We need a permanent magnet servo motor for machine tool feed axes, with a holding brake and built-in speed and position feedback. The buyers build the machines and bolt it into their own slides, usually with a belt pulley on the shaft. Plan on 3,000 a year. It has to give 4.4 Nm continuously at 5 A and 2,000 rpm, and 22 Nm peak at 25 A, from an analogue amplifier with a 300 V link. It must run smoothly at creeping feeds. The pulley pulls with 500 N at the middle of the shaft end, and bearings should last 20,000 hours. With the power off, the brake must hold 3 Nm without play. It gets 24 V, give or take 10 %.

The machine side is fixed: 95 j6 pilot, four 9 mm holes on a 130 mm circle, shaft 19 k6 by 40 long with a 6 mm keyway. Bolts go in from the motor side. Stay within 400 mm behind the mounting face, 130 mm square apart from the connectors, 130 mm above the shaft axis, and 12 kg. There's coolant about, so IP65, in air up to 40 °C. The amplifier wants 3 V per 1,000 rpm and three rotor position signals; the control wants 2,500 lines a turn at 5 V. Customers' cables end in one 1 1/4-18 power plug, coming from the shaft end, and two M23 signal plugs. No loose cables outside. The amplifier also needs a warning when the winding gets too hot.

We're a small motor works. We can make one tool per part shape, but not sets of variants. One fitter with hand tools must be able to change the position sensor while the motor stays on the machine.

The designer's answer:

**What the axis asks for**

4.4 Nm at 2,000 rpm is 4.4 × 209 = 920 W. The peak of 22 Nm is five times that, so it sizes the joints, while the continuous torque sizes the winding. The belt's 500 N acts 20 mm ahead of the mounting face.

The bolt pattern shapes the body. The bolts sit at radius 65 and go in from behind, so the housing must leave its corners open. I make it a 115 mm tube with four flat panels 75 wide. An M8 cap screw's head, 13 across, then clears the tube by 65 - 57.5 - 6.5 = 1 mm, less 0.5 for play in the hole.

**Torque inside 400 mm**

I choose six poles, 18 slots and nine coils of 46 turns, each spanning one pole. Ferrite magnets would be the simple choice, but at 0.4 T against 0.9 T for samarium cobalt the 97 mm stack would have to grow to about 218, and the motor to some 492 mm behind the flange. So I use samarium cobalt segments 3 mm thick. The running gap is 0.4 and the bandage 0.3, so the field is at most 0.9 × 3 / 3.7 = 0.73 T. I allow 0.65 T for leakage and slot mouths.

Two phases conduct at a time, which is 552 conductors: 552 × 0.65 × 0.097 × 0.028 = 0.97 Nm/A, or 4.87 Nm at 5 A. At full speed the winding makes about 204 V. Six coils in series have 2.5 ohm cold, so a hot winding at 25 A takes some 89 V more: 293 V of the 300, before inductance.

An 85 mm stack with 47 turns would make just 4.4 Nm at 5 A, with nothing over for losses, and saturation would leave it 20 to 21 Nm at 25 A. Each of the four magnet rings below takes whole plates of 1.52 mm, so the rotor grows in steps of 6 mm: 91 would still give only 21.4 Nm, so I take 97. With 47 turns that length would need 299 V at 25 A and full speed, so I leave one turn out.

Smooth creep means removing the pull of the slots. Skewed slots would make lining and winding awkward. Instead the magnets stand in four rings, each turned 5° from the next: 4 × 5 = 20°, exactly one slot pitch. The common pole arc is still 54 - 15 = 39°, or 117 electrical degrees, close to the 120 that block commutation uses. With one tool per shape, the rotor plate carries two sets of rivet holes, and plates laid either way up give all four positions.

**Holding the stator in a hot housing**

The housing is extruded 6063, sawn and bored; an extrusion needs no draft along its 172 mm. The 194 laminations are stamped from 0.5 mm coated M400-50A strip, laser welded and shrunk in with 0.1 mm. Aluminium outgrows steel by about 0.00115 mm per kelvin on 100 mm, so the grip is gone near 105 °C. Retaining compound keeps the heat path above that, but I don't trust it with the peak torque. A steel bar welded into the stack's back takes two 4 mm pins: 22 Nm / 48.4 mm / 2 = 227 N each, about 24 MPa on 4 × 2.4 mm of bar. Both pieces are drilled and reamed together after shrinking, so they stay a matched pair.

**Shaft and bearings**

The shaft is 42CrMo4, turned and ground. At the output keyway a core of 15.5 mm sees about 30 MPa from 22 Nm, and 22 MPa from the belt's bending. Tripled for the notch, both stay under the steel's fatigue strength of over 300 MPa. The bearings stand 154 mm apart, so the front one carries 500 × 195 / 154 = 633 N. A 6005 there leaves room for a 25 mm seal in front of it. It floats under a wave spring of 175 N; the rear 6203 locates the rotor, because the brake gap beside it must not wander.

**A brake without play**

A spring-applied brake usually drives its disc through a spline, which has play. I use a ring magnet that pulls an armature onto two steel poles, with a flat spring joining armature and hub. Inside the rear winding heads there is room for only about 61 mm diameter; torque goes roughly with the cube, so 3.7 Nm at 72 mm would drop to 2.3. The brake therefore sits behind the rear bearing, in the rear shield's drum.

I estimate a pull of 800 N hot. Less 70 N of spring, at a friction of 0.2 and a mean radius of 25.7 mm, that holds 3.7 Nm; cold, 920 N gives 4.4 Nm. The coil cancels the field to release it. The lock nut clamps bearing ring, spacer, shim and hub in one stack, so one shim sets the 0.3 mm gap.

**Three kinds of feedback**

Deriving speed from the encoder would need electronics to make the amplifier's analogue voltage. A small three-phase tachogenerator makes that voltage itself, and the amplifier picks the phase by the rotor position signals. A second magnet on the same hub switches three Hall sensors, and since stator and board share one carrier, turning that carrier phases both to the motor. Three clamps then hold it. I expect slightly more than 3 V per 1,000 rpm, to be tested; resistors on the Hall board must trim it. They and the sensors aren't in the model yet.

The encoder is a bought unit with a 58 mm flange. A plug-in bellows coupling drives it: a tapered plug, pressed home by 0.8 mm of squeeze, has no play and needs no access window. To change the encoder, the fitter slackens three set screws, draws off the end cover as far as the lead's loop allows, pulls the plug and undoes three clamps.

**Castings, joints and water**

The shields, sensor housings, end cover and power box are die cast in A380 and machined mainly on seats, joints and holes. Four spigots have O-rings, squeezed 23 %. Five flat gaskets close the other joints. Metal stops set the squeeze under the power box and the adapter; the power and signal connectors have none, so their tightness depends on the screwing torque, which must be set before release. The shaft seal's lip faces the machine.

The winding, brake and switch leads rise through one bushed hole into the box, where earth has its own screw. Toothed washers bite through the box's paint to earth it. The brake has its own plug in the drum, and the feedback leads pass outside a cast collar that keeps them off the armature.

**Order of assembly**

The wound stator is shrunk in and pinned, then the front shield goes on. The rotor is finished outside the motor. Its rear bearing is pressed on through the inner ring while the shaft stands on its output shoulder, so no ball takes the force; brake, hub and nut follow. The whole unit is guided into the stator against the magnets' pull. Tachogenerator, encoder, end cover, power box and seal come last.

**Check against the brief**

- Continuous torque, 4.4 Nm at 5 A and 2,000 rpm: to be tested. The winding makes 4.87 Nm by calculation, which leaves 4.87 - 4.4 = 0.47 Nm, or 98 W at speed, for iron losses and seal drag. Heating in 40 °C air is to be tested too; copper loss is 5² × 2.5 = 63 W cold, about 89 W hot.
- Peak torque, 22 Nm at 25 A: to be tested. Measured against the 20 Nm that saturation would leave an 85 mm stack with 47 turns, this one gives 20 × 97 × 46 / (85 × 47) = 22.3 Nm, a thin margin. At full speed 25 A takes about 204 + 89 = 293 V of the link's 300, and the winding's inductance needs more each time the current changes phase, so the peak may fall short there. Torque and voltage must be measured on a sample before release, at 5 A and 25 A. If they fall short, the stack must grow, with fewer turns of thicker wire: 28 mm are left, but at about 0.06 kg a millimetre the 12 kg limit allows only some 18. The amplifier must also limit how long the peak lasts.
- Smooth creep: to be tested.
- Bearing life, 20,000 h: the front bearing's equivalent load is 0.56 × 633 + 2 × 175 = 704 N. With a 10 kN rating that gives 2,860 million turns, or 23,800 h. That thin margin isn't safe: a spring gap 0.15 mm short adds 22 N of preload and uses it up, before the rotor's weight. A shim must set the gap, or the bearing needs a higher rating; grease life is to be tested.
- Brake, 3 Nm without play: 3.7 Nm hot by estimate, to be tested, as is release at 24 V ± 10 %. It holds a standing axis and can't stop the motor's peak torque.
- Mounting face, shaft end, connectors and no loose cables outside: met as drawn, with 95 j6, four 9 mm holes on 130, 19 k6 × 40, a 6 mm keyway, one 1 1/4-18 and two M23.
- Size: met, with 371.3 mm behind the face, 115 mm square (117 mm wide over the rating plate's rivets) and 113.3 mm above the axis.
- Mass, 12 kg: met. I aim at 10.35 kg; my sum of the pieces is nearer 10.9.
- IP65: to be tested.
- Signals: 2,500 lines met by the bought encoder; speed voltage is to be tested, and phasing is set on test.
- Heat warning: met, with three 130 °C switches in series, one on each phase, 25 K below class F's limit. At standstill 25 A heats hot copper by some 11 K a second, too fast for them; the amplifier's time limit must cover that.
- Encoder change on the machine: met, with 2 and 2.5 mm hex keys.
- One tool per shape: met, as each casting and stamping has a single form. Hours and tool costs for 3,000 a year must still be worked out.

Some weak spots stay.  Two of the box screws lie under its shoulders and need a ball-end key. Brake and sensors take more than half the length.

design.py (build123d, millimetres) builds the pieces and their assembly, and ends with product, the parts list, where each made piece names the folder of its shop programs. Its other words: bodies: what moves as one, the first standing still; joins: how the copies of a body hold; joints: a tree, each at 0 in the pose drawn; after: joints that move first; loose: taken away before the rest moves; stops: copies that meet at the end of a range; cables: drawn only; order: each copy with the way it comes from, and how far; show: about six seconds of the product at work; bends: pressed aside as the other moves; yearly: how many are made in a year; spec: the ratings, loads, sizes and flows of such a product; drives: what moves each axis; tools: tool points with their payload; tolerances: datums, sizes and fits that matter, by piece. Part 1 of 3:

FILE: design.py
"""Three-phase permanent magnet servo motor, frame 071, length B, with holding brake, tachogenerator and encoder.

4.4 N m at 5 A, 2000 rpm, IP65. Round pieces are built along their own Z, which points to the tail.
A station is a distance behind the flange face; angles count from the far side over the top.
Sections are lists of (radius, z); a third number rounds that corner.
"""
from functools import cache
from math import cos, radians, sin, tan

from build123d import *


UP = (Align.CENTER, Align.CENTER, Align.MIN)
DOWN = (Align.CENTER, Align.CENTER, Align.MAX)

# ---- Standards
PITCH = {2.5: 0.45, 3: 0.5, 4: 0.7, 5: 0.8, 6: 1.0}
CLEARANCE = {2.5: 2.9, 3: 3.4, 4: 4.5, 5: 5.5}
CAP_HEAD = {2.5: (4.5, 2), 3: (5.5, 2.5), 4: (7, 3), 5: (8.5, 4)}  # ISO 4762: head, key
DRILL_POINT = 140
STOCK = 0.5  # on die-cast faces that are machined
LEAD = 0.5  # lead-in chamfer
SPIGOT_PLAY = 0.06  # on the diameter, off the spigot
PRESS = 0.04  # on the diameter
SHRINK = 0.1  # stator in the heated housing; above 105 C retaining compound keeps the heat path, and two pins hold it
BEARING_GRIP = 0.01  # k5
GLUE_PLAY = 0.06
CORD, CORD_GROOVE_W, CORD_GROOVE_DEPTH = 1.5, 2, 1.15  # O-rings, squeezed by 23 %
GASKET_T, GASKET_GAP = 1, 0.8
GATE_SKIN = 2.5  # the disc across a casting's bore, through which its die fills

# ---- Front shield
FRAME = 115
AXIS_Z = FRAME / 2
FLANGE_T, FLANGE_CORNER = 10, 15
PILOT_D, PILOT_H = 95, 3  # pilot j6, run-out to DIN 42955
MOUNT_PCD, MOUNT_D = 130, 9
RECESS_D, RECESS_FLOOR = 85, 7.5
FRONT_RIBS, FRONT_RIB_W, FRONT_RIB_TOP = 8, 3, 4
DIMPLE_R, DIMPLE_D, DIMPLE_ANGLE = 30, 4.5, 15
NOSE_D, NOSE_FACE = 48, 3
SEAL_D, SEAL_W = 40, 7  # DIN 3760
SHIELD_WEB = 4
SHIELD_SCREWS = (102, 67)  # four M5, across and high
COUNTERBORE_D, COUNTERBORE_DEPTH = 9.5, 5.3
FRONT_SEAT_D, REAR_SEAT_D, SPIGOT_L = 99, 102, 6
FRONT_BEARING, FRONT_BEARING_AT = (25, 47, 12, 32), 15  # 6005: bore, outside, width, inner ring
BALL_D = 6.35
WAVE_D, WAVE_BORE, WAVE_T, WAVES, WAVE_H, WAVE_FREE = 46.5, 39, 0.5, 4, 3, 4.2  # 145 N/mm: 175 N of preload

# ---- Housing
HOUSING_L = 172
PANEL_W, CORNER_BLEND = 75, 3
GROOVE_FROM, GROOVE_W, GROOVE_PITCH, GROOVE_DEPTH = 25, 4.5, 6.25, 2.3  # the ribs between are 1.75 thick for the extrusion die
EXTRUDED_BORE = 97
SHIELD_THREAD = 13
LEAD_HOLE_AT, LEAD_HOLE_D = 162, 20
EARTH_AT, EARTH_WASHER_T, EARTH_LUG_T = 144, 0.5, 0.8  # the washer's teeth bite through the paint
PLATE_AT, PLATE_L, PLATE_H, PLATE_T = 60, 75, 41, 0.46
PLATE_RIVETS, DRIVE_RIVET_D, DRIVE_RIVET_L = 70.5, 2, 4

# ---- Rear shield
REAR_AT = FLANGE_T + HOUSING_L
REAR_PLATE_T, REAR_L = 7, 35
DRUM_D = 112
LUG_R, LUG_ANGLE, LUG_D, LUG_THREAD = 56, 22.5, 9, 11
DRUM_SEAT_D, DRUM_SPIGOT_L = 104, 4.5
REAR_BEARING, REAR_BEARING_AT = (17, 40, 12, 24.4), 169  # 6203
BEARING_SHIM_BORE, SHIM_T = 34, 0.3  # both shims are chosen in steps of 0.05
SOCKET_R, SOCKET_HOLE, SOCKET_D, SOCKET_H, SOCKET_TAIL, BRAKE_PLUG_H = 44, 6, 7.5, 10, 6, 5  # the brake's plug and socket
FEEDBACK_PAD_AT, FEEDBACK_PAD_ANGLE, FEEDBACK_PAD_R = 203, 58, 57

# ---- Feedback housing
FEEDBACK_AT = REAR_AT + REAR_L
FEEDBACK_L, LUG_L, FLUTE_D = 44.5, 11, 10
FEEDBACK_WEB = (3, 7)
HARNESS_R, HARNESS_SLOT_W, HARNESS_SLOT_ANGLES = 44, 6.4, (56.5, 78)  # a slot that passes the plug
GUARD_BORE, GUARD_WALL, GUARD_L = 74.4, 2.6, 9.5  # a collar round the armature keeps the leads off it
ADAPTER_SCREW_R = 51.5
ADAPTER_SEAT_D, ADAPTER_SEAT_L, ADAPTER_BOSS_RUN = 92, 3, 5
ADAPTER_SPIGOT_L = ADAPTER_SEAT_L + GASKET_GAP  # it bottoms on the four bosses, which sets the gasket's squeeze

# ---- Adapter
ADAPTER_AT = FEEDBACK_AT + FEEDBACK_L + GASKET_GAP
ADAPTER_FLANGE_D, ADAPTER_FLANGE_T, ADAPTER_L = 113, 6.5, 50
CONE_D, WAIST_D, BAND_D, BAND_W = 94, 91.5, 90, 5.5
WAIST_BACK, WAIST_GROOVE_D, WAIST_GROOVE_W = 6, 89, 1.1  # the step before the band is turned, since the die can't draw it
TAIL_RIBS, TAIL_RIB_W = 12, 2
ENCODER_WEB = (29, 33)
TAIL_SEAT_D, TAIL_SPIGOT_L = 80, 11
TAIL_MOUTH_D, TAIL_MOUTH_L, TAIL_RAMP = 82, 5.5, 2  # the O-ring passes the set screws' holes without touching
TAIL_SCREW_ANGLE, TAIL_SCREW_BACK, TAIL_GROOVE_R = 97, 3.2, 38.5

# ---- End housing
END_AT = ADAPTER_AT + ADAPTER_L
END_L, END_ROOT_D, END_TIP_D, END_WALL, END_RIB_TO = 59, 64, 61, 2.5, 55.5
ENCODER_PAD_AT, ENCODER_PAD_ANGLE, ENCODER_PAD_R = 354.5, 117, 33
PAD_W, PAD_POCKET_W, PAD_POCKET_FLOOR = 26, 9, 31.5

# ---- Connectors and caps
BOX_AT, BOX_W, BOX_H, BOX_BASE_T, BOX_SCREWS = 156, 40, 55, 6, 32
BOX_DRAFT = 1.2
BOX_Z = FRAME / 2 + GASKET_GAP
BOX_BACK, COLLAR_T, NOTCH_FROM, NOTCH_Y = 17.5, 7, 10.5, 12.7
BOX_STEP, BOX_ROUND, SHOULDER_R = 1, 1.5, 13  # base and collar stand proud of the body; its rear edges and the shoulders over the front screws are round
BOND_WASHER_T = 0.4  # its teeth bite through the paint, and earth the box from housing and receptacle
BOX_ROOM = (32, 21)
BOX_FOOT_FROM = 13  # four corner feet stand on the housing and set the gasket's squeeze
POWER_AXIS = BOX_H - BOX_W / 2
POWER_FLANGE_T, POWER_BARREL_D, POWER_BARREL_L = 3, 31.75, 21  # coupling thread 1 1/4-18 UNEF, drawn plain
POWER_CUP_L = 11
POWER_CONTACTS = {"U": (5.5, 1), "V": (0, 1), "W": (-5.5, 1), "PE": (0, -4.5), "B+": (2.5, 5.5), "B-": (-2.5, 5.5), "T1": (5, -4.5), "T2": (-5, -4.5)}
SIGNAL_FLANGE, SIGNAL_FLANGE_T, SIGNAL_SCREWS, SIGNAL_D = 25, 2.5, 19.8, 23  # M23 receptacle
SIGNAL_HOLE_D, SIGNAL_TAIL, SIGNAL_THREAD, SIGNAL_SCREW_L = 16, 4, 3.5, 6  # the threads are blind, so that no water passes the gasket
FEEDBACK_RECEPTACLE_H, ENCODER_RECEPTACLE_H = 31, 22
SHAFT_CAP_D, SHAFT_CAP_L = 22.4, 41
POWER_CAP = (34, 37.5, 43, 25)  # tip, mouth, rim, length
FEEDBACK_CAP = (24.6, 26, 30, 16)
ENCODER_CAP_D, ENCODER_CAP_T = 27, 1.5

# ---- Stator
SLOTS, COILS, COIL_SPAN, POLES = 18, 9, 60, 6
LAMINATION_T, LAMINATIONS, STACK_AT = 0.5, 194, 41
STACK_L = LAMINATIONS * LAMINATION_T
WELD_NOTCHES, WELD_NOTCH_W, WELD_NOTCH_R = (0, 90, 270), 4.1, 47.5
BAR_ANGLE, BAR_W, BAR_T, BAR_EDGE, BAR_R, BAR_PLAY = 180, 8, 3, 0.4, 46.8, 0.1  # a bar welded into the stack's back takes the pins
# ISO 2338 m6, under the rating plate, in holes that are reamed through housing and bar once the stator is in: 22 N m bear with 25 MPa
STATOR_PINS_AT, STATOR_PIN_D, STATOR_PIN_L, REAMED_UNDER = (56, 84), 4, 10, 0.03
PIN_HOLE_FLOOR = BAR_R - 2  # radius at which both holes end in the yoke, so that the reamer passes the bar
LINER_T, LINER_CUFF, WEDGE_LAP = 0.5, 3, 4  # the wedge's legs lap the liner's: 3 of creepage or more all round
PHASE_PAPER_T, PHASE_PAPER_FROM, PHASE_PAPER_ARC, PHASE_PAPER_OVER = 0.3, 33, 35, 1  # degrees along a head
SWITCH_L, SWITCH_W, SWITCH_T, SWITCH_ALONG = 9, 6, 3, 26
# Outside, bore, slot from and to, tooth, slot mouth, coil from, room round the coil, head lanes, head width, neck, head from and to
STATOR = dict(d=100, bore=56, slot=(29.5, 42), tooth=5.2, mouth=2.2, coil=30.02, room=LINER_T + 0.02, lanes=(43.6, 33.6), head_w=6, neck=7, foot=9, head=20)

# ---- Rotor
ROTOR_PLATE_T, ROTOR_PLATES, CORE_D, CORE_BORE = 1.52, 64, 48.6, 25
CORE_L = ROTOR_PLATES * ROTOR_PLATE_T
RIVET_R, RIVET_D, RIVET_HOLE = 19, 3, 3.1
MAGNET_T, MAGNET_ARC, MAGNET_RINGS, MAGNET_STAGGER = 3, 54, 4, 5
MAGNET_L = CORE_L / MAGNET_RINGS
NIB_W, NIB_H, NIB_ROUND = 2.4, 1.5, 0.8  # six nibs space the magnets
# Two sets of rivet holes, and plates laid either way up, give the four rings their stagger with one die
RIVET_SETS = (MAGNET_STAGGER / 2, 360 / POLES + 1.5 * MAGNET_STAGGER)
MAGNETS_D = CORE_D + 2 * MAGNET_T
BANDAGE_T = 0.3
END_PLATE_T, RIM_L, RIM_D, RIM_BORE = 3, 9, 52.6, 48
RING_L, RING_LIP = 6, 1

# ---- Brake
# The magnet pulls with 920 N cold and 800 N at 90 C, at a mean radius of 25.7. Less the spring's 70 N, that is 4.4 and 3.7 N m at a friction of 0.2.
# At 24 V, 10 % either way, the coil leaves under 45 N. Across the open gap the hot magnet still pulls with 110 N.
# The inner pole clamps the rear bearing's outer ring; the lock nut clamps inner ring, spacer, shim and hub, so the shim alone sets the gap.
BRAKE_AT = REAR_AT + SHIELD_WEB
BRAKE_D, BRAKE_FLANGE_D, BRAKE_FLANGE_T, BRAKE_PCD, BRAKE_L = 72, 88, 4, 80, 23
INNER_POLE_D, INNER_POLE_BORE, OUTER_POLE_BORE, SHUNT_D = 36, 26, 67, 40
BRAKE_MAGNET_T, POLE_BASE_T, BRAKE_COIL_L, LINING_T = 3.5, 3, 10.4, 2
REAR_BEARING_TO = REAR_BEARING_AT + REAR_BEARING[2]
BRAKE_PILOT_L = BRAKE_AT - REAR_BEARING_TO - SHIM_T
FORMER_WALL, FORMER_PLAY, BRAKE_COIL_D, BRAKE_LEAD_Z, BRAKE_LEAD_D, BRAKE_LEAD_ANGLE = 1, 0.4, 64, 7, 4, 112
ARMATURE_AT, ARMATURE_T, BRAKE_GAP = BRAKE_AT + BRAKE_L, 4, 0.3
SPRING_R, SPRING_W, SPRING_T, HEAD_ROOM_D = 23, 7, 0.61, 7
SPRING_AT = ARMATURE_AT + ARMATURE_T + BRAKE_GAP
SPACER_D, SPACER_L = 22, 16
SHIM_AT = REAR_BEARING_TO + SPACER_L
HUB_AT, HUB_T, HUB_BOSS_D, NUT_RECESS_D, NUT_RECESS = SPRING_AT + SPRING_T, 5, 25, 34, 2.5
HUB_BOSS_L = HUB_AT - SHIM_AT - SHIM_T
KEY_W, KEY_L, KEY_DEPTH, KEY_AT = 5, 14, 3, 205  # DIN 6885 A
NUT_THREAD, NUT_PITCH, NUT_D, NUT_FACE_D, NUT_T = 15, 1, 25, 21, 5  # DIN 981 KM 2

# ---- Tachogenerator and Hall board
TACHO_LINER_T, TACHO_LINER_BEND_R, TACHO_LINER_CUFF = 0.25, 0.3, 1
TACHO = dict(d=60, bore=34, slot=(18, 25), tooth=2.6, mouth=1.4, coil=18.5, room=TACHO_LINER_T + 0.02, lanes=(25.8, 19.6), head_w=3.6, neck=3, foot=3, head=7)
TACHO_LAMINATIONS = 20
TACHO_L = TACHO_LAMINATIONS * LAMINATION_T
CARRIER_AT = FEEDBACK_AT + FEEDBACK_WEB[1]
CARRIER_PILOT_D, CARRIER_FLANGE_D, CARRIER_D, CARRIER_L, CARRIER_LEDGE = 66, 78, 73, 24, 4.5
TACHO_AT = CARRIER_AT + CARRIER_LEDGE
TACHO_HUB_AT, TACHO_HUB_D, TACHO_COLLAR_L, TACHO_SHIELD = 222, 24, 8, (19, 21)
TACHO_MAGNET, HALL_MAGNET = (33, 24, 8), (31, 18, 4)  # outside, bore, length
BOARD_AT, BOARD_D, BOARD_BORE, BOARD_T = CARRIER_AT + CARRIER_L, 75, 14, 1.6
BOARD_SCREW_R, BOARD_SCREW_ANGLE, HALL_R, FIRST_HALL = 33.2, 7.5, 12.5, 225
# Both magnets are magnetised with a pole's edge at the flat in their bore, and a pin holds a tooth of the stack in line with the first Hall sensor.
# So the Hall signals change where the tachogenerator's phases cross, and turning the carrier phases both to the motor.
# Hall signals 1, 2, 3 and the tachogenerator's phases 1, 2, 3 follow each other as U, V, W do: clockwise, seen on the shaft end.
MAGNET_FLAT, TACHO_PIN_D, TACHO_PIN_L, TACHO_NOTCH_W, TACHO_NOTCH_R = 1, 3, 8, 3.1, 28.3
TOOTH_ANGLE = 180 / SLOTS
TACHO_ANGLE = FIRST_HALL - TOOTH_ANGLE
BOARD_HOLE = (23, 155, 4)  # radius, angle, diameter
HEADER_R, TACHO_HEADER_ANGLE, HEADER_H, PLUG_H = 24, 192, 6, 8  # JST PH
CLAMP_FOOT_D, CLAMP_LIP_D, CLAMPED_T, CLAMP_H = 7, 10, 3, 5
CLAMP_NIP = 0.2  # a clamp's foot is shorter than the flange is thick, so its lip bears first
CARRIER_CLAMP_R, CLAMP_ANGLE = CARRIER_FLANGE_D / 2 + CLAMP_FOOT_D / 2 + 0.1, 90

# ---- Encoder and coupling
ENCODER_AT = ADAPTER_AT + ENCODER_WEB[1]
ENCODER_FLANGE_D, ENCODER_PILOT_D, ENCODER_L, ENCODER_SHAFT_D, ENCODER_SHAFT_L = 58, 50, 44, 6, 13  # 58 synchro flange
ENCODER_CLAMP_R = ENCODER_FLANGE_D / 2 + CLAMP_FOOT_D / 2 + 0.1
ENCODER_WAYS, ENCODER_PLUG_R, ENCODER_PLUG_ANGLE = 8, 17, ENCODER_PAD_ANGLE + 55
COUPLING_D, COUPLING_GRIP, COUPLING_NOSE, COUPLING_SCREW_BACK = 20, 8, 4, 3
# The bellows is pressed 0.8 short and holds its tapered plug home: a cone centres it, and one rib drives it without play
CONE_PLUG_D, TONGUE_W, TONGUE_L, TONGUE_TAPER, COUPLING_GAP = 8, 3, 3, 8, 0.5

# ---- Shaft
OUTPUT_D, OUTPUT_L, CENTRE_THREAD = 19, 40, 16  # DIN 748 k6, centre hole DIN 332 DS M6
KEYWAY_W, KEYWAY_L, KEYWAY_DEPTH = 6, 32, 3.5  # DIN 6885, the key comes with the pulley
COLLAR_D, NECK_D, HUB_SEAT_D, TACHO_SEAT_D, STUB_D = 30, 22, 16, 12, 10
SHAFT_END, FLAT_DEPTH = 268, 0.5
RELIEF_D, RELIEF_AT, RELIEF_W = 13.6, 213, 2.5  # behind the lock nut's thread
SHAFT_STEPS = [  # diameter, to station
    (OUTPUT_D, 0),
    (FRONT_BEARING[0] + BEARING_GRIP, FRONT_BEARING_AT + FRONT_BEARING[2]),
    (COLLAR_D, STACK_AT - END_PLATE_T),
    (CORE_BORE + PRESS, 143),  # straight knurl, whose teeth stand 0.1 higher than drawn
    (NECK_D, REAR_BEARING_AT),
    (REAR_BEARING[0] + BEARING_GRIP, REAR_BEARING_TO - 0.3),
    (REAR_BEARING[0] - SPIGOT_PLAY, SHIM_AT - 1),
    (HUB_SEAT_D - 0.03, RELIEF_AT),
    (NUT_THREAD, TACHO_HUB_AT),
    (TACHO_SEAT_D - 0.03, 247),
    (STUB_D - 0.03, SHAFT_END),
]


# ---------------------------------------------------------------- Sketches and cutters that several pieces share
def lean(length, degrees):
    """How far a drafted face leans over its length."""
    return length * tan(radians(degrees))


def polar(r, angle):
    return r * cos(radians(angle)), r * sin(radians(angle))


def section(points, plane=Plane.XZ):
    with BuildSketch(plane) as sketch:
        with BuildLine():
            Polyline(*[p[:2] for p in points], close=True)
        make_face()
        for p in points:
            if len(p) > 2:
                fillet(sketch.vertices().sort_by_distance((p[0], p[1], 0))[0], p[2])
    return sketch.sketch


def ring_section(d, bore, z0, z1, edge=0.0):
    a, b = bore / 2, d / 2
    if not edge:
        return section([(a, z0), (b, z0), (b, z1), (a, z1)])
    return section([(a + edge, z0), (b - edge, z0), (b, z0 + edge), (b, z1 - edge), (b - edge, z1), (a + edge, z1), (a, z1 - edge), (a, z0 + edge)])


def beyond(contour, z):
    """What the lathe takes off: all between a contour and the plane z."""
    return section([*contour, (contour[-1][0], z), (contour[0][0], z)])


def bored(d, mouth, floor, inner):
    """Contour of a seat, from its lead-in to its shoulder."""
    way = 1 if floor > mouth else -1
    return [(d / 2 + LEAD, mouth), (d / 2, mouth + way * LEAD), (d / 2, floor), (inner / 2, floor)]


def spigot(seat_d, tip, root, outer):
    """Contour of a spigot, from its lead-in to the rim of its shoulder."""
    r, way = (seat_d - SPIGOT_PLAY) / 2, 1 if root > tip else -1
    return [(r - LEAD, tip), (r, tip + way * LEAD), (r, root), (outer / 2, root)]


def cord_groove(seat_d, middle):
    return ring_section(seat_d, seat_d - 2 * CORD_GROOVE_DEPTH, middle - CORD_GROOVE_W / 2, middle + CORD_GROOVE_W / 2)


def drill_depth(size, thread):
    return thread + 2 * PITCH[size]


def drilled(d, depth):
    """A blind hole down from z = 0, with the drill's point."""
    with BuildPart() as hole:
        revolve(section([(0, 0), (d / 2, 0), (d / 2, -depth), (0, -depth - lean(d / 2, 90 - DRILL_POINT / 2))]), Axis.Z)
    return hole.part


def tapped(size, thread):
    """A blind thread down from z = 0, with its core hole."""
    with BuildPart() as hole:
        add(drilled(size - PITCH[size], drill_depth(size, thread)))
        Cylinder(size / 2, thread, align=DOWN)
    return hole.part


def radial(r, angle, z):
    """The plane that looks outward at this radius; its x runs along the shaft."""
    return Plane((*polar(r, angle), z), x_dir=(0, 0, 1), z_dir=(*polar(1, angle), 0))


def cross_outline(shrink=0.0, plane=Plane.XY):
    """The housing's outline: four panels round a tube, with room for the mounting bolts in the corners."""
    frame, panel = FRAME - 2 * shrink, PANEL_W - 2 * shrink
    with BuildSketch(plane) as outline:
        Circle(frame / 2)
        Rectangle(frame - 10, frame - 10, mode=Mode.INTERSECT)
        Rectangle(frame, panel)
        Rectangle(panel, frame)
        fillet(outline.vertices().filter_by(lambda v: max(abs(v.X), abs(v.Y)) < frame / 2 - 1), CORNER_BLEND + shrink)
        fillet(outline.vertices().filter_by(lambda v: max(abs(v.X), abs(v.Y)) > frame / 2 - 1), 0.8 - shrink)
    return outline.sketch


def gusset(inner, root, tip, z0, z1):
    """A drafted rib along +X that falls from radius root at z0 to radius tip at z1."""
    with BuildPart() as rib:
        for z, outer, w in ((z0, root, TAIL_RIB_W + 2 * lean(z1 - z0, 0.8)), (z1, tip, TAIL_RIB_W)):
            with BuildSketch(Plane.XY.offset(z)):
                with Locations(((inner + outer) / 2, 0)):
                    RectangleRounded(outer - inner, w, 0.6)
        loft(ruled=True)
    return rib.part


# ---------------------------------------------------------------- Front shield
FRONT_HUB_END = FRONT_BEARING_AT + FRONT_BEARING[2] + 1
FRONT_LEDGE = FRONT_BEARING_AT - WAVE_H
FRONT_THROAT_D, CHANNEL_R, CHANNEL_FLOOR = 34, 54, 4
FRONT_SPIGOT_END = FLANGE_T + SPIGOT_L
CORNERS_D = 154  # clears the flange's corners
FRONT_PILOT_CUT = [(PILOT_D / 2 - LEAD, -PILOT_H), (PILOT_D / 2, LEAD - PILOT_H), (PILOT_D / 2, 0), (CORNERS_D / 2, 0)]
FRONT_SEAL_CUT = bored(SEAL_D, NOSE_FACE, NOSE_FACE + SEAL_W, FRONT_THROAT_D)
FRONT_BEARING_CUT = bored(FRONT_BEARING[1], FRONT_HUB_END, FRONT_LEDGE, FRONT_THROAT_D)
FRONT_SPIGOT_CUT = spigot(FRONT_SEAT_D, FRONT_SPIGOT_END, FLANGE_T, CORNERS_D)
FRONT_CORD_AT = FLANGE_T + SPIGOT_L / 2


@cache
def front_shield_casting():
    web, back = RECESS_FLOOR + SHIELD_WEB, FLANGE_T + STOCK
    seat, hub, seal = FRONT_SEAT_D / 2, FRONT_BEARING[1] / 2, SEAL_D / 2
    with BuildPart() as casting:
        with BuildSketch(Plane.XY.offset(back)):
            RectangleRounded(FRAME, FRAME, FLANGE_CORNER)
        extrude(amount=-back - STOCK, taper=1.5)
        Cylinder(RECESS_D / 2 + 1, 4 * FLANGE_T, mode=Mode.SUBTRACT)
        revolve(section([
            (0, FRONT_LEDGE - GATE_SKIN), (seal - 0.8, FRONT_LEDGE - GATE_SKIN, 0.8), (seal - 0.3, NOSE_FACE - STOCK), (NOSE_D / 2, NOSE_FACE - STOCK),
            (NOSE_D / 2 + 0.4, RECESS_FLOOR, 1.5), (RECESS_D / 2 - 0.7, RECESS_FLOOR, 1.5), (RECESS_D / 2, -PILOT_H - STOCK),
            (PILOT_D / 2 + 0.4, -PILOT_H - STOCK), (PILOT_D / 2 + 0.6, 0), (seat + 0.5, FLANGE_T), (seat + 0.25, FRONT_SPIGOT_END + STOCK),
            (seat - 3.5, FRONT_SPIGOT_END + STOCK), (seat - 3.9, web, 1.5), (hub + 4.4, web, 1.5), (hub + 3.6, FRONT_HUB_END + STOCK),
            (hub - 0.25, FRONT_HUB_END + STOCK), (hub - 0.9, FRONT_LEDGE + STOCK, 0.8), (0, FRONT_LEDGE + STOCK)]), Axis.Z)
        with BuildPart(mode=Mode.PRIVATE) as rib:
            w = FRONT_RIB_W / 2
            extrude(section([(-w - 0.2, RECESS_FLOOR + 1), (-w + 0.2, FRONT_RIB_TOP, 1), (w - 0.2, FRONT_RIB_TOP, 1), (w + 0.2, RECESS_FLOOR + 1)],
                            Plane.YZ.offset(NOSE_D / 2 - 1)), amount=(RECESS_D - NOSE_D) / 2 + 2, dir=(1, 0, 0))
        with PolarLocations(0, FRONT_RIBS):
            add(rib.part)
        with Locations((0, 0, RECESS_FLOOR)), PolarLocations(DIMPLE_R, 4, DIMPLE_ANGLE):
            Cone(DIMPLE_D / 2, DIMPLE_D / 2 - 0.3, 2, align=UP, mode=Mode.SUBTRACT)
        # The housing covers a channel that cores the flange out
        revolve(section([(seat + 0.6, back + 0.01), (seat + 1.3, CHANNEL_FLOOR, 1), (CHANNEL_R - 0.7, CHANNEL_FLOOR, 1), (CHANNEL_R, back + 0.01)]), Axis.Z, mode=Mode.SUBTRACT)
        with Locations((0, 0, back)), GridLocations(*SHIELD_SCREWS[::-1], 2, 2):
            Cone(2.4, 3, back - CHANNEL_FLOOR + 1, align=DOWN, mode=Mode.SUBTRACT)
        with Locations((0, 0, -STOCK)):
            with PolarLocations(MOUNT_PCD / 2, 4, 45):
                Cone(MOUNT_D / 2 - 0.3, MOUNT_D / 2 - 0.9, back + STOCK, align=UP, mode=Mode.SUBTRACT)
            with GridLocations(*SHIELD_SCREWS, 2, 2):
                Cone(COUNTERBORE_D / 2 - 0.3, COUNTERBORE_D / 2 - 0.7, COUNTERBORE_DEPTH, align=UP, mode=Mode.SUBTRACT)
    return casting.part


def make_front_shield():
    with BuildPart() as shield:
        add(front_shield_casting())
        revolve(beyond([*FRONT_SEAL_CUT[::-1], (30, NOSE_FACE), (30, -PILOT_H), *FRONT_PILOT_CUT], -10), Axis.Z, mode=Mode.SUBTRACT)
        revolve(beyond([*FRONT_BEARING_CUT[::-1], (35, FRONT_HUB_END), (35, FRONT_SPIGOT_END), *FRONT_SPIGOT_CUT], 40), Axis.Z, mode=Mode.SUBTRACT)
        revolve(cord_groove(FRONT_SEAT_D, FRONT_CORD_AT), Axis.Z, mode=Mode.SUBTRACT)
        Hole(FRONT_THROAT_D / 2)
        with PolarLocations(MOUNT_PCD / 2, 4, 45):
            Hole(MOUNT_D / 2)
        with GridLocations(*SHIELD_SCREWS, 2, 2):
            Hole(CLEARANCE[5] / 2)
            Cylinder(COUNTERBORE_D / 2, COUNTERBORE_DEPTH, align=UP, mode=Mode.SUBTRACT)
    return shield.part


# ---------------------------------------------------------------- Housing
HOUSING_BORE_CUT = [
    *bored(REAR_SEAT_D, HOUSING_L, HOUSING_L - SPIGOT_L - 0.5, STATOR["d"] + 2 * LEAD)[:-1],
    *bored(STATOR["d"], HOUSING_L - SPIGOT_L - 0.5, STACK_AT - FLANGE_T, FRONT_SEAT_D),
    (FRONT_SEAT_D / 2, LEAD)]
HOUSING_LEAD = 1
BOX_THREAD = 6.5


def housing_profile():
    with BuildSketch() as profile:
        add(cross_outline())
        with BuildSketch(mode=Mode.PRIVATE) as grooves:
            with Locations(*[(FRAME / 2, side * (GROOVE_FROM + GROOVE_W / 2 + k * GROOVE_PITCH)) for side in (1, -1) for k in (0, 1)]):
                RectangleRounded(2 * GROOVE_DEPTH, GROOVE_W, 1)
        with PolarLocations(0, 4):
            add(grooves.sketch, mode=Mode.SUBTRACT)
        Circle(EXTRUDED_BORE / 2, mode=Mode.SUBTRACT)
    return profile.sketch


def make_housing():
    with BuildPart() as housing:
        extrude(housing_profile(), amount=HOUSING_L)
        revolve(beyond([*HOUSING_BORE_CUT, (0, LEAD)], HOUSING_L + 1), Axis.Z, mode=Mode.SUBTRACT)
        Cone(FRONT_SEAT_D / 2 + HOUSING_LEAD, FRONT_SEAT_D / 2 - HOUSING_LEAD, 2 * HOUSING_LEAD, align=UP, mode=Mode.SUBTRACT)
        with Locations(Plane.XY.offset(HOUSING_L), Plane.YX.rotated((0, 0, 90))), GridLocations(*SHIELD_SCREWS, 2, 2):
            add(tapped(5, SHIELD_THREAD), mode=Mode.SUBTRACT)
        with Locations(radial(FRAME / 2, 90, BOX_AT - FLANGE_T)), GridLocations(BOX_SCREWS, BOX_SCREWS, 2, 2):
            add(tapped(3, BOX_THREAD), mode=Mode.SUBTRACT)
        for at, d in ((LEAD_HOLE_AT, LEAD_HOLE_D), (EARTH_AT, 4)):
            with Locations(radial(FRAME / 2, 90, at - FLANGE_T)):
                Cylinder(d / 2, 12, align=DOWN, mode=Mode.SUBTRACT)
        with Locations(radial(FRAME / 2, 180, PLATE_AT - FLANGE_T)), GridLocations(PLATE_RIVETS, 0, 2, 1):
            add(drilled(DRIVE_RIVET_D, DRIVE_RIVET_L + 0.5), mode=Mode.SUBTRACT)
        with Locations(*[radial(FRAME / 2, BAR_ANGLE, at - FLANGE_T) for at in STATOR_PINS_AT]):
            Cylinder((STATOR_PIN_D - REAMED_UNDER) / 2, 12, align=DOWN, mode=Mode.SUBTRACT)
    return housing.part


def make_rating_plate():
    with BuildPart() as plate:
        with BuildSketch():
            RectangleRounded(PLATE_L, PLATE_H, 0.5)
            with GridLocations(PLATE_RIVETS, 0, 2, 1):
                Circle(DRIVE_RIVET_D / 2 + 0.1, mode=Mode.SUBTRACT)
        extrude(amount=PLATE_T)
    return plate.part


# ---------------------------------------------------------------- Rear shield
REAR_LEDGE = REAR_BEARING_AT - REAR_AT
REAR_HUB_END = REAR_LEDGE - GATE_SKIN
REAR_THROAT_D = 34
REAR_SPIGOT_CUT = spigot(REAR_SEAT_D, -SPIGOT_L, 0, 140)
REAR_DRUM_CUT = bored(DRUM_SEAT_D, REAR_L, REAR_L - DRUM_SPIGOT_L - 0.5, 100)
BRAKE_FACE_R = 48.5
REAR_BRAKE_CUT = [(BRAKE_FACE_R, SHIELD_WEB + 2 * STOCK), (BRAKE_FACE_R, SHIELD_WEB), *bored(REAR_BEARING[1], SHIELD_WEB, REAR_LEDGE, REAR_THROAT_D)]
BRAKE_BOSS_H, LUG_CORE_L = 4, 20


@cache
def rear_shield_casting():
    drum, seat, hub, floor, end = DRUM_D / 2, REAR_SEAT_D / 2, REAR_BEARING[1] / 2, SHIELD_WEB + STOCK, REAR_L + STOCK
    with BuildPart() as casting:
        loft([cross_outline(0, Plane.XY.offset(-STOCK)), cross_outline(0.3, Plane.XY.offset(REAR_PLATE_T))], ruled=True)
        with Locations((0, 0, floor)):
            Cone(drum + 0.5, drum, end - floor, align=UP)
            with PolarLocations(LUG_R, 4, LUG_ANGLE):
                Cone(LUG_D / 2 + 0.5, LUG_D / 2, end - floor, align=UP)
        for z, grow in ((-STOCK, 0.6), (end, 0)):  # connector pad
            with BuildSketch(Plane.XY.offset(z).rotated((0, 0, FEEDBACK_PAD_ANGLE))):
                Rectangle(FEEDBACK_PAD_R + 0.3 + grow, PAD_W + 2 * grow, align=(Align.MIN, Align.CENTER))
        loft(ruled=True)
        revolve(section([
            (0, REAR_HUB_END), (hub + 4, REAR_HUB_END, 1), (hub + 4.7, 0.5, 1.5), (seat - 3.9, 0.5, 1), (seat - 3.4, -SPIGOT_L - STOCK),
            (seat + 0.35, -SPIGOT_L - STOCK), (seat + 0.65, 1), (0, 1)]), Axis.Z)
        with PolarLocations(BRAKE_PCD / 2, 4, 45):
            Cone(4, 4.4, BRAKE_BOSS_H, align=DOWN)
        with Locations((0, 0, -STOCK)), PolarLocations(LUG_R, 4, LUG_ANGLE):  # the lugs are cored from the housing's side
            Cone(2.6, 1.8, LUG_CORE_L, align=UP, mode=Mode.SUBTRACT)
        with Locations((0, 0, end)), PolarLocations(LUG_R, 4, LUG_ANGLE):
            Cone(1.05, 1.5, 8, align=DOWN, mode=Mode.SUBTRACT)
        revolve(section([
            (0, REAR_LEDGE + STOCK), (hub - 0.95, REAR_LEDGE + STOCK, 0.8), (hub - 0.25, floor), (DRUM_SEAT_D / 2 - 1.4, floor, 1.5),
            (DRUM_SEAT_D / 2 - 0.4, end), (0, end)]), Axis.Z, mode=Mode.SUBTRACT)
    return casting.part


def make_rear_shield():
    with BuildPart() as shield:
        add(rear_shield_casting())
        revolve(beyond([(44, -SPIGOT_L), *REAR_SPIGOT_CUT], -10), Axis.Z, mode=Mode.SUBTRACT)
        revolve(cord_groove(REAR_SEAT_D, -SPIGOT_L / 2), Axis.Z, mode=Mode.SUBTRACT)
        revolve(beyond([(70, REAR_L), *REAR_DRUM_CUT, *REAR_BRAKE_CUT], REAR_L + 2), Axis.Z, mode=Mode.SUBTRACT)
        Hole(REAR_THROAT_D / 2)
        with GridLocations(*SHIELD_SCREWS, 2, 2):
            Hole(CLEARANCE[5] / 2)
        with PolarLocations(BRAKE_PCD / 2, 4, 45):
            Hole(2)
        with Locations((0, 0, REAR_L)), PolarLocations(LUG_R, 4, LUG_ANGLE):
            add(tapped(4, LUG_THREAD), mode=Mode.SUBTRACT)
        with Locations((0, SOCKET_R)):
            Hole(SOCKET_HOLE / 2)
        with Locations(radial(FEEDBACK_PAD_R, FEEDBACK_PAD_ANGLE, FEEDBACK_PAD_AT - REAR_AT)):
            with Locations((-PAD_W / 2 - 0.5, 0)):
                Box(2 * PAD_W, PAD_W + 4, 3, align=(Align.MIN, Align.CENTER, Align.MIN), mode=Mode.SUBTRACT)
            Cylinder(SIGNAL_HOLE_D / 2, 10, align=DOWN, mode=Mode.SUBTRACT)
            with GridLocations(SIGNAL_SCREWS, SIGNAL_SCREWS, 2, 2):
                add(tapped(2.5, SIGNAL_THREAD), mode=Mode.SUBTRACT)
    return shield.part


# ---------------------------------------------------------------- Feedback housing
FEEDBACK_SPIGOT_CUT = spigot(DRUM_SEAT_D, -DRUM_SPIGOT_L, 0, 124)
FEEDBACK_SEAT_CUT = bored(ADAPTER_SEAT_D, FEEDBACK_L, FEEDBACK_L - ADAPTER_SEAT_L, 82)
FEEDBACK_WEB_CUT = bored(CARRIER_PILOT_D, FEEDBACK_WEB[1], FEEDBACK_WEB[0] - 1, 0)
FEEDBACK_CORD_AT = -2
HARNESS_SLOT = [polar(HARNESS_R, angle) for angle in HARNESS_SLOT_ANGLES]
CARRIER_LAND_R = CARRIER_FLANGE_D / 2 - 0.5


def harness_slot(grow=0.0, z=0.0):
    start, end = map(Vector, HARNESS_SLOT)
    with BuildSketch(Plane.XY.offset(z)) as slot:
        SlotCenterPoint((start + end) / 2, end, HARNESS_SLOT_W + grow)
    return slot.sketch


@cache
def feedback_housing_casting():
    drum, seat, guard, end = DRUM_D / 2, DRUM_SEAT_D / 2, GUARD_BORE / 2, FEEDBACK_L + STOCK
    front, back = FEEDBACK_WEB
    with BuildPart() as casting:
        revolve(section([
            (0, front), (guard, front, 0.8), (guard + 0.55, -GUARD_L, 0.5), (guard + GUARD_WALL - 0.45, -GUARD_L, 0.5), (guard + GUARD_WALL, front),
            (seat - 3.6, front, 1), (seat - 3.1, -DRUM_SPIGOT_L - STOCK), (seat + 0.35, -DRUM_SPIGOT_L - STOCK), (seat + 0.55, -STOCK),
            (drum + 0.1, -STOCK), (drum - 0.5, end), (0, end)]), Axis.Z)
        with Locations((0, 0, -STOCK)), PolarLocations(LUG_R, 4, LUG_ANGLE):
            Cone(LUG_D / 2, LUG_D / 2 - 0.3, LUG_L + STOCK, align=UP)
        with Locations((0, 0, LUG_L)), PolarLocations(LUG_R, 4, LUG_ANGLE):  # flutes for the key
            Cone(FLUTE_D / 2 - 0.4, FLUTE_D / 2 + 0.4, end - LUG_L, align=UP, mode=Mode.SUBTRACT)
        with Locations((0, 0, -STOCK)), PolarLocations(LUG_R, 4, LUG_ANGLE):
            Cone(1.4, 2, LUG_L + STOCK, align=UP, mode=Mode.SUBTRACT)
        with BuildPart(mode=Mode.SUBTRACT):  # the room inside, less the bosses and the walls behind the flutes
            revolve(section([
                (0, front + GATE_SKIN), (CARRIER_PILOT_D / 2 - 0.7, front + GATE_SKIN), (CARRIER_PILOT_D / 2 - 0.4, back + STOCK),
                (CARRIER_LAND_R - STOCK, back + STOCK), (CARRIER_LAND_R, back), (drum - 4.5, back, 1.5), (drum - 3.4, end), (0, end)]), Axis.Z)
            with BuildSketch(Plane.XY.offset(back)):
                with PolarLocations(ADAPTER_SCREW_R - ADAPTER_BOSS_RUN / 2, 4, 45):
                    SlotCenterToCenter(ADAPTER_BOSS_RUN, 9.8)
            extrude(amount=end - back, taper=1.4, mode=Mode.SUBTRACT)
            with Locations((0, 0, back)), PolarLocations(LUG_R, 4, LUG_ANGLE):
                Cone(FLUTE_D / 2 + 4.4, FLUTE_D / 2 + 3.4, end - back, align=UP, mode=Mode.SUBTRACT)
    return casting.part


def make_feedback_housing():
    with BuildPart() as housing:
        add(feedback_housing_casting())
        revolve(beyond([(44, -DRUM_SPIGOT_L), *FEEDBACK_SPIGOT_CUT], -10), Axis.Z, mode=Mode.SUBTRACT)
        revolve(cord_groove(DRUM_SEAT_D, FEEDBACK_CORD_AT), Axis.Z, mode=Mode.SUBTRACT)
        revolve(beyond([(70, FEEDBACK_L), *FEEDBACK_SEAT_CUT, (CARRIER_LAND_R + 1, FEEDBACK_WEB[1]), *FEEDBACK_WEB_CUT], FEEDBACK_L + 2), Axis.Z, mode=Mode.SUBTRACT)
        with PolarLocations(LUG_R, 4, LUG_ANGLE):
            Hole(CLEARANCE[4] / 2)
        with PolarLocations(CARRIER_CLAMP_R, 3, CLAMP_ANGLE):
            Hole(1.5)
        extrude(harness_slot(), amount=FEEDBACK_WEB[1] + 1, mode=Mode.SUBTRACT)
        with Locations((0, 0, FEEDBACK_L)), PolarLocations(ADAPTER_SCREW_R, 4, 45):
            add(tapped(4, LUG_THREAD), mode=Mode.SUBTRACT)
    return housing.part


# ---------------------------------------------------------------- Adapter
ADAPTER_SPIGOT_CUT = spigot(ADAPTER_SEAT_D, -ADAPTER_SPIGOT_L, 0, ADAPTER_FLANGE_D + 2)
ADAPTER_SEAT_CUT = [*bored(TAIL_MOUTH_D, ADAPTER_L, ADAPTER_L - TAIL_MOUTH_L, 0)[:-1], (TAIL_SEAT_D / 2, ADAPTER_L - TAIL_MOUTH_L - TAIL_RAMP),
                    (TAIL_SEAT_D / 2, ADAPTER_L - TAIL_SPIGOT_L - 0.5), (TAIL_SEAT_D / 2 - 2, ADAPTER_L - TAIL_SPIGOT_L - 0.5)]
WAIST_AT = ADAPTER_L - WAIST_BACK
ADAPTER_WEB_CUT = bored(ENCODER_PILOT_D, ENCODER_WEB[1], ENCODER_WEB[0] - 1, 0)
ENCODER_LAND_R = ENCODER_FLANGE_D / 2


@cache
def adapter_casting():
    flange, band, seat, end = ADAPTER_FLANGE_D / 2, BAND_D / 2, ADAPTER_SEAT_D / 2, ADAPTER_L + STOCK
    front, back = ENCODER_WEB
    waist, tail = WAIST_AT - WAIST_GROOVE_W, TAIL_SEAT_D / 2
    with BuildPart() as casting:
        revolve(section([
            (0, front), (seat - 3.7, front, 1.5), (seat - 2.5, -ADAPTER_SPIGOT_L - STOCK), (seat + 0.35, -ADAPTER_SPIGOT_L - STOCK), (seat + 0.55, -STOCK),
            (flange, -STOCK), (flange - 0.25, ADAPTER_FLANGE_T - LEAD), (flange - 0.75, ADAPTER_FLANGE_T), (CONE_D / 2, ADAPTER_FLANGE_T),
            (WAIST_D / 2, waist), (band + 0.1, WAIST_AT), (band, end),
            (TAIL_MOUTH_D / 2 - 0.3, end), (TAIL_MOUTH_D / 2 - 0.6, ADAPTER_L - TAIL_MOUTH_L), (tail - 0.3, ADAPTER_L - TAIL_MOUTH_L - TAIL_RAMP),
            (tail - 0.7, back, 1.5), (ENCODER_LAND_R, back), (ENCODER_LAND_R - STOCK, back + STOCK),
            (ENCODER_PILOT_D / 2 - 0.4, back + STOCK), (ENCODER_PILOT_D / 2 - 0.7, front + GATE_SKIN), (0, front + GATE_SKIN)]), Axis.Z)
        with PolarLocations(0, TAIL_RIBS):
            add(gusset(band - 1.3, flange - 1.5, WAIST_D / 2 + 0.3, ADAPTER_FLANGE_T - 0.5, waist))
        with Locations((0, 0, ADAPTER_FLANGE_T)), PolarLocations(ADAPTER_SCREW_R, 4, 45):  # flutes behind the screw heads
            Cone(5.9, 6.4, end - ADAPTER_FLANGE_T, align=UP, mode=Mode.SUBTRACT)
    return casting.part


def make_adapter():
    with BuildPart() as adapter:
        add(adapter_casting())
        revolve(beyond([(40, -ADAPTER_SPIGOT_L), *ADAPTER_SPIGOT_CUT], -10), Axis.Z, mode=Mode.SUBTRACT)
        revolve(beyond([(50, ADAPTER_L), *ADAPTER_SEAT_CUT, (ENCODER_LAND_R + 1, ENCODER_WEB[1]), *ADAPTER_WEB_CUT], ADAPTER_L + 2), Axis.Z, mode=Mode.SUBTRACT)
        revolve(ring_section(CONE_D, WAIST_GROOVE_D, WAIST_AT - WAIST_GROOVE_W, WAIST_AT), Axis.Z, mode=Mode.SUBTRACT)
        with PolarLocations(ADAPTER_SCREW_R, 4, 45):
            Hole(CLEARANCE[4] / 2)
        with PolarLocations(ENCODER_CLAMP_R, 3, CLAMP_ANGLE):
            Hole(1.5)
        with Locations(*[radial(BAND_D / 2, TAIL_SCREW_ANGLE + 120 * k, ADAPTER_L - TAIL_SCREW_BACK) for k in range(3)]):
            Cylinder(2, 12, mode=Mode.SUBTRACT)
    return adapter.part


# ---------------------------------------------------------------- End housing (its connector pad looks along +X)
END_SPIGOT_CUT = spigot(TAIL_SEAT_D, -TAIL_SPIGOT_L, 0, BAND_D + 2)
END_CORD_AT, TAIL_GROOVE_W = -8.6, 4.15
END_PAD_Z = ENCODER_PAD_AT - END_AT


def pad_pockets(height):
    """The two hollows between the pad's ribs, which a slide forms."""
    length = END_PAD_Z - PAD_W / 2 - BAND_W - 0.8
    with BuildPart() as pockets:
        with BuildSketch(radial(PAD_POCKET_FLOOR, 0, END_PAD_Z - PAD_W / 2 - length / 2)):
            with GridLocations(0, PAD_POCKET_W + 3, 1, 2):
                RectangleRounded(length, PAD_POCKET_W, 1.5)
        extrude(amount=height, taper=-2.5)
    return pockets.part

@cache
def end_housing_casting():
    band, seat, root, tip = BAND_D / 2, TAIL_SEAT_D / 2, END_ROOT_D / 2, END_TIP_D / 2
    pad_from, pad_to = END_PAD_Z - PAD_W / 2, END_PAD_Z + PAD_W / 2
    with BuildPart() as casting:
        revolve(section([
            (0, -TAIL_SPIGOT_L - STOCK), (seat + 0.35, -TAIL_SPIGOT_L - STOCK), (seat + 0.65, -STOCK), (band, -STOCK), (band - 0.2, BAND_W - 0.4), (band - 0.6, BAND_W),
            (root, BAND_W), (tip, END_L, 2.5), (0, END_L)]), Axis.Z)
        with PolarLocations(0, TAIL_RIBS - 1, 360 / TAIL_RIBS, 360 - 360 / TAIL_RIBS):
            add(gusset(tip - 2, band - 0.8, tip + 0.4, BAND_W - 0.5, END_RIB_TO))
        with BuildPart():  # connector pad with its ramp
            for z, top in ((BAND_W - 0.5, band - 3), (pad_from - 2, ENCODER_PAD_R + 0.8), (pad_to, ENCODER_PAD_R + 0.3)):
                with BuildSketch(Plane.XY.offset(z)):
                    Rectangle(top, PAD_W + 2 * lean(pad_to - z, 0.8), align=(Align.MIN, Align.CENTER))
            loft(ruled=True)
        add(pad_pockets(15), mode=Mode.SUBTRACT)
        revolve(section([
            (0, -TAIL_SPIGOT_L - STOCK), (seat - 3.7, -TAIL_SPIGOT_L - STOCK), (seat - 4.3, 1.5, 1.5), (root - END_WALL, 1.5, 1.5),
            (tip - END_WALL, END_L - END_WALL, 1.5), (0, END_L - END_WALL)]), Axis.Z, mode=Mode.SUBTRACT)
    return casting.part


def make_end_housing():
    with BuildPart() as housing:
        add(end_housing_casting())
        revolve(beyond([(30, -TAIL_SPIGOT_L), *END_SPIGOT_CUT], -15), Axis.Z, mode=Mode.SUBTRACT)
        revolve(cord_groove(TAIL_SEAT_D, END_CORD_AT), Axis.Z, mode=Mode.SUBTRACT)
        revolve(ring_section(TAIL_SEAT_D, 2 * TAIL_GROOVE_R, -TAIL_SCREW_BACK - TAIL_GROOVE_W / 2, -TAIL_SCREW_BACK + TAIL_GROOVE_W / 2), Axis.Z, mode=Mode.SUBTRACT)
        with Locations(radial(ENCODER_PAD_R, 0, END_PAD_Z)):
            with Locations((-PAD_W / 2 - 0.5, 0)):
                Box(2 * PAD_W, PAD_W + 4, 3, align=(Align.MIN, Align.CENTER, Align.MIN), mode=Mode.SUBTRACT)
            Cylinder(SIGNAL_HOLE_D / 2, 10, align=DOWN, mode=Mode.SUBTRACT)
            with GridLocations(SIGNAL_SCREWS, SIGNAL_SCREWS, 2, 2):
                add(tapped(2.5, SIGNAL_THREAD), mode=Mode.SUBTRACT)
    return housing.part


# ---------------------------------------------------------------- Power box (stands on z = 0, receptacle toward -X)
COLLAR_FACE = -BOX_W / 2 - COLLAR_T + GASKET_GAP
BOX_SCREW_SEAT = BOX_BASE_T + lean((BOX_W - BOX_SCREWS) / 2 + 3, BOX_DRAFT)
COLLAR_THREAD, BOX_STOCK = 7, 0.7
BOX_SOLE = -GASKET_GAP - BOX_STOCK
COLLAR_CORES = [(32, 2.5, 12.5, 24), (25, 4, 16, 23), (25, -16.5, 6, 3.5)]  # width, from and to above the axis, depth


def box_room():
    """The hollow that the lower slide forms."""
    with BuildPart() as room:
        with BuildSketch(Plane.XY.offset(BOX_SOLE)):
            with Locations((-1.2, 0)):
                RectangleRounded(*BOX_ROOM, 3)
        extrude(amount=BOX_H - BOX_STEP - 3.2 - BOX_SOLE, taper=1.4)
        with BuildSketch(Plane.XY.offset(BOX_SOLE)):
            RectangleRounded(2 * NOTCH_FROM - 5, BOX_W - 2 * BOX_STEP - 6, 3)
        extrude(amount=BOX_H - BOX_STEP - 3.2 - BOX_SOLE, taper=1.4)
    return room.part


def box_throat():
    """The hollow that the front slide forms."""
    with BuildPart() as throat:
        with BuildSketch(Plane.YZ.offset(COLLAR_FACE - BOX_STOCK)):
            with Locations((0, POWER_AXIS)):
                Circle(BOX_ROOM[1] / 2 + 0.3)
        extrude(amount=14, taper=2.8)
        for w, low, high, depth in COLLAR_CORES:
            with BuildSketch(Plane.YZ.offset(COLLAR_FACE - BOX_STOCK)):
                with Locations((0, POWER_AXIS + (low + high) / 2)):
                    RectangleRounded(w, high - low, 2.5)
            extrude(amount=depth, taper=2.2 if depth > 5 else 6)
    return throat.part


def box_body():
    """The upright part, with a notch over each of the four screws; its far half is mirrored."""
    half, top, front = BOX_W / 2 - BOX_STEP, BOX_H - BOX_STEP, -BOX_W / 2
    plan = [(front - lean(BOX_W / 2, BOX_DRAFT), 0), (front - lean(BOX_STEP, BOX_DRAFT), half), (NOTCH_FROM - 0.25, half, 2), (NOTCH_FROM, NOTCH_Y, 2.5),
            (BOX_BACK - 0.3, NOTCH_Y - 0.2, 2), (BOX_BACK, 0)]
    with BuildPart() as body:
        extrude(section(plan, Plane.XY.offset(BOX_BASE_T - 1)), amount=BOX_H, dir=(0, 0, 1))
        split(bisect_by=Plane.XY.offset(top).rotated((-BOX_DRAFT, 0, 0)), keep=Keep.BOTTOM)
        fillet(body.edges().filter_by(lambda e: e.center().Z > top - 1 and e.center().X > front + 1 and e.center().Y > 1), BOX_ROUND)
        with BuildPart(mode=Mode.SUBTRACT):
            extrude(section([(0.3 - NOTCH_FROM, half + 1), (-NOTCH_FROM, NOTCH_Y, 3), (front - 1, NOTCH_Y), (front - 1, half + 1)], Plane.XY), amount=POWER_AXIS + 1, dir=(0, 0, 1))
            with Locations((0, half - SHOULDER_R + 0.3, POWER_AXIS + 1)):
                Cylinder(SHOULDER_R, 2 * BOX_W, rotation=(0, 90, 0), mode=Mode.SUBTRACT)
        mirror(about=Plane.XZ)
    return body.part


@cache
def power_box_casting():
    half, drop = BOX_W / 2, lean(BOX_W / 2, BOX_DRAFT)  # the die parts at y = 0
    with BuildPart() as casting:
        add(box_body())
        with BuildPart():  # collar
            chin, face = BOX_H - BOX_W, COLLAR_FACE - 0.3
            extrude(section([(-half, chin + drop, 3), (0, chin), (half, chin + drop, 3), (half, BOX_H - drop, 3), (0, BOX_H), (-half, BOX_H - drop, 3)], Plane.YZ),
                    amount=BOX_W, dir=(-1, 0, 0))
            extrude(section([(face, -half), (0.1 - half, -half), (0.1 + drop - half, 0), (0.1 - half, half), (face, half), (COLLAR_FACE - BOX_STOCK, 0)], Plane.XY),
                    amount=BOX_H, dir=(0, 0, 1), mode=Mode.INTERSECT)
        with BuildPart():  # base
            extrude(section([(-half, -half, 4), (half, -half, 4), (half + drop, 0), (half, half, 4), (-half, half, 4), (-half - drop, 0)], Plane.XY), amount=10, both=True)
            extrude(section([(-half, BOX_SOLE + 0.4), (0, BOX_SOLE), (half, BOX_SOLE + 0.4), (half, BOX_BASE_T), (0, BOX_BASE_T + drop), (-half, BOX_BASE_T)], Plane.YZ),
                    amount=BOX_W, both=True, mode=Mode.INTERSECT)
        add(box_room(), mode=Mode.SUBTRACT)
        add(box_throat(), mode=Mode.SUBTRACT)
    return casting.part


def make_power_box():
    with BuildPart() as box:
        add(power_box_casting())
        split(bisect_by=Plane.XY.offset(-GASKET_GAP))
        with PolarLocations(0, 2, 0, 180):
            Box(2 * BOX_W, 2 * BOX_FOOT_FROM, 2 * GASKET_GAP, align=DOWN, mode=Mode.SUBTRACT)
        split(bisect_by=Plane.YZ.offset(COLLAR_FACE))
        with GridLocations(BOX_SCREWS, BOX_SCREWS, 2, 2):
            Cylinder(CLEARANCE[3] / 2, 2 * BOX_BASE_T + 2, mode=Mode.SUBTRACT)
        with Locations(Plane((COLLAR_FACE, 0, POWER_AXIS), z_dir=(-1, 0, 0))), GridLocations(BOX_SCREWS, BOX_SCREWS, 2, 2):
            add(tapped(3, COLLAR_THREAD), mode=Mode.SUBTRACT)
    return box.part


# ---------------------------------------------------------------- Gaskets
BOX_GASKET_OPENING = (BOX_ROOM[0] + 1, BOX_ROOM[1], 3)
ADAPTER_GASKET_BORE = ADAPTER_SEAT_D + 0.2


def square_gasket(w, screws, size, opening, corner):
    with BuildPart() as gasket:
        with BuildSketch():
            RectangleRounded(w, w, corner)
            add(opening, mode=Mode.SUBTRACT)
            with GridLocations(screws, screws, 2, 2):
                Circle(CLEARANCE[size] / 2, mode=Mode.SUBTRACT)
        extrude(amount=GASKET_T)
    return gasket.part


def box_gasket_outline():
    """A cross that lies between the box's feet."""
    half, arm = BOX_W / 2, BOX_FOOT_FROM - 0.2
    corner = [(half, arm, 0.5), (arm, arm, 0.5), (arm, half, 0.5)]
    return [(x * c - y * s, x * s + y * c, *radius) for c, s in ((1, 0), (0, 1), (-1, 0), (0, -1)) for x, y, *radius in corner]


def make_box_gasket():
    with BuildPart() as gasket:
        with BuildSketch():
            add(section(box_gasket_outline(), Plane.XY))
            RectangleRounded(*BOX_GASKET_OPENING, mode=Mode.SUBTRACT)
        extrude(amount=GASKET_T)
    return gasket.part


def make_power_gasket():
    return square_gasket(BOX_W - 0.6, BOX_SCREWS, 3, Circle(BOX_ROOM[1] / 2), 3)


def make_signal_gasket():
    return square_gasket(SIGNAL_FLANGE, SIGNAL_SCREWS, 2.5, Circle(SIGNAL_HOLE_D / 2), 2.5)


def make_adapter_gasket():
    with BuildPart() as gasket:
        with BuildSketch():
            Circle(DRUM_D / 2 - 0.5)
            Circle(ADAPTER_GASKET_BORE / 2, mode=Mode.SUBTRACT)
            with PolarLocations(ADAPTER_SCREW_R, 4, 45):
                Circle(CLEARANCE[4] / 2, mode=Mode.SUBTRACT)
        extrude(amount=GASKET_T)
    return gasket.part


# ---------------------------------------------------------------- Stators of motor and tachogenerator
def slot_half(core, x, room=0.0):
    """Half the width of a slot between parallel teeth, at radius x."""
    half = radians(180 / SLOTS)
    return x * tan(half) - (core["tooth"] / 2 + room) / cos(half)


def slot_outline(core):
    near, far = core["slot"]
    side = [(core["bore"] / 2 - 1, core["mouth"] / 2), (near, core["mouth"] / 2), (near, slot_half(core, near)), (far, slot_half(core, far), 0.5)]
    return side + [(x, -y, *r) for x, y, *r in side[::-1]]


def back_notch(core, w, floor):
    side = [(core["d"] / 2 + 0.6, w / 2), (floor, w / 2, 0.3)]
    return side + [(x, -y, *r) for x, y, *r in side[::-1]]


# Each notch's outline, and the angles at which it stands
STATOR_NOTCHES = [(back_notch(STATOR, WELD_NOTCH_W, WELD_NOTCH_R), WELD_NOTCHES), (back_notch(STATOR, BAR_W + BAR_PLAY, BAR_R), [BAR_ANGLE])]
TACHO_NOTCHES = [(back_notch(TACHO, TACHO_NOTCH_W, TACHO_NOTCH_R), [TOOTH_ANGLE])]


def lamination(core, d, notches):
    with BuildPart() as sheet:
        with BuildSketch():
            Circle(d / 2)
            Circle(core["bore"] / 2, mode=Mode.SUBTRACT)
            with PolarLocations(0, SLOTS):
                add(section(slot_outline(core), Plane.XY), mode=Mode.SUBTRACT)
            for outline, angles in notches:
                with Locations(*[Rot(0, 0, angle) for angle in angles]):
                    add(section(outline, Plane.XY), mode=Mode.SUBTRACT)
        extrude(amount=LAMINATION_T)
    return sheet.part


def head_lane(core):
    outer, inner = core["lanes"]
    with BuildLine(mode=Mode.PRIVATE) as lane:
        ThreePointArc(polar(outer, 0), polar((outer + inner) / 2, COIL_SPAN / 2), polar(inner, COIL_SPAN))
    return lane.line.edge()


def coil(core, length, cuff):
    """One coil as a bundle: two slot sides, and two heads that run from the outer lane to the inner one past their neighbours."""
    near, far, w = core["coil"], core["slot"][1] - core["room"], core["head_w"]
    a, b = slot_half(core, near, core["room"]), slot_half(core, far, core["room"])
    c = slot_half(core, far - 0.6, core["room"])
    side = [(near, -a), (far - 0.6, -c), (far, 0.6 - b), (far, b - 0.6), (far - 0.6, c), (near, a)]
    outer, inner = core["lanes"]
    with BuildPart() as winding:
        with BuildSketch(Plane.XY.offset(length / 2 + core["foot"])):
            SlotArc(head_lane(core), w)
        extrude(amount=core["head"] - core["foot"], dir=(0, 0, 1))
        fillet(winding.faces().sort_by(Axis.Z)[-1].edges(), 0.4 * w)
        for angle, r in ((0, outer), (COIL_SPAN, inner)):
            plane, n = Plane.XY.rotated((0, 0, angle)), w / 3
            extrude(section(side, plane), amount=length / 2 + cuff, dir=(0, 0, 1))
            neck = [(r - n, -n), (r + n, -n), (r + 1.3 * n, -n / 2), (r + 1.3 * n, n / 2), (r + n, n), (r - n, n)]
            loft([section(side, plane.offset(length / 2 + cuff)), section(neck, plane.offset(length / 2 + core["neck"]))], ruled=True)
            extrude(section(neck, plane.offset(length / 2 + core["neck"])), amount=core["foot"] - core["neck"] + 1, dir=(0, 0, 1))
        mirror(about=Plane.XY)
    return winding.part


def make_stator_lamination():
    return lamination(STATOR, STATOR["d"] + SHRINK, STATOR_NOTCHES)


def make_stator_bar():
    """Lies along X, from the stack's front face."""
    with BuildPart() as bar:
        Box(STACK_L, BAR_W, BAR_T, align=(Align.MIN, Align.CENTER, Align.MIN))
        fillet(bar.edges().filter_by(Axis.X), BAR_EDGE)
        with Locations(*[(at - STACK_AT, 0) for at in STATOR_PINS_AT]):
            Hole((STATOR_PIN_D - REAMED_UNDER) / 2)
    return bar.part
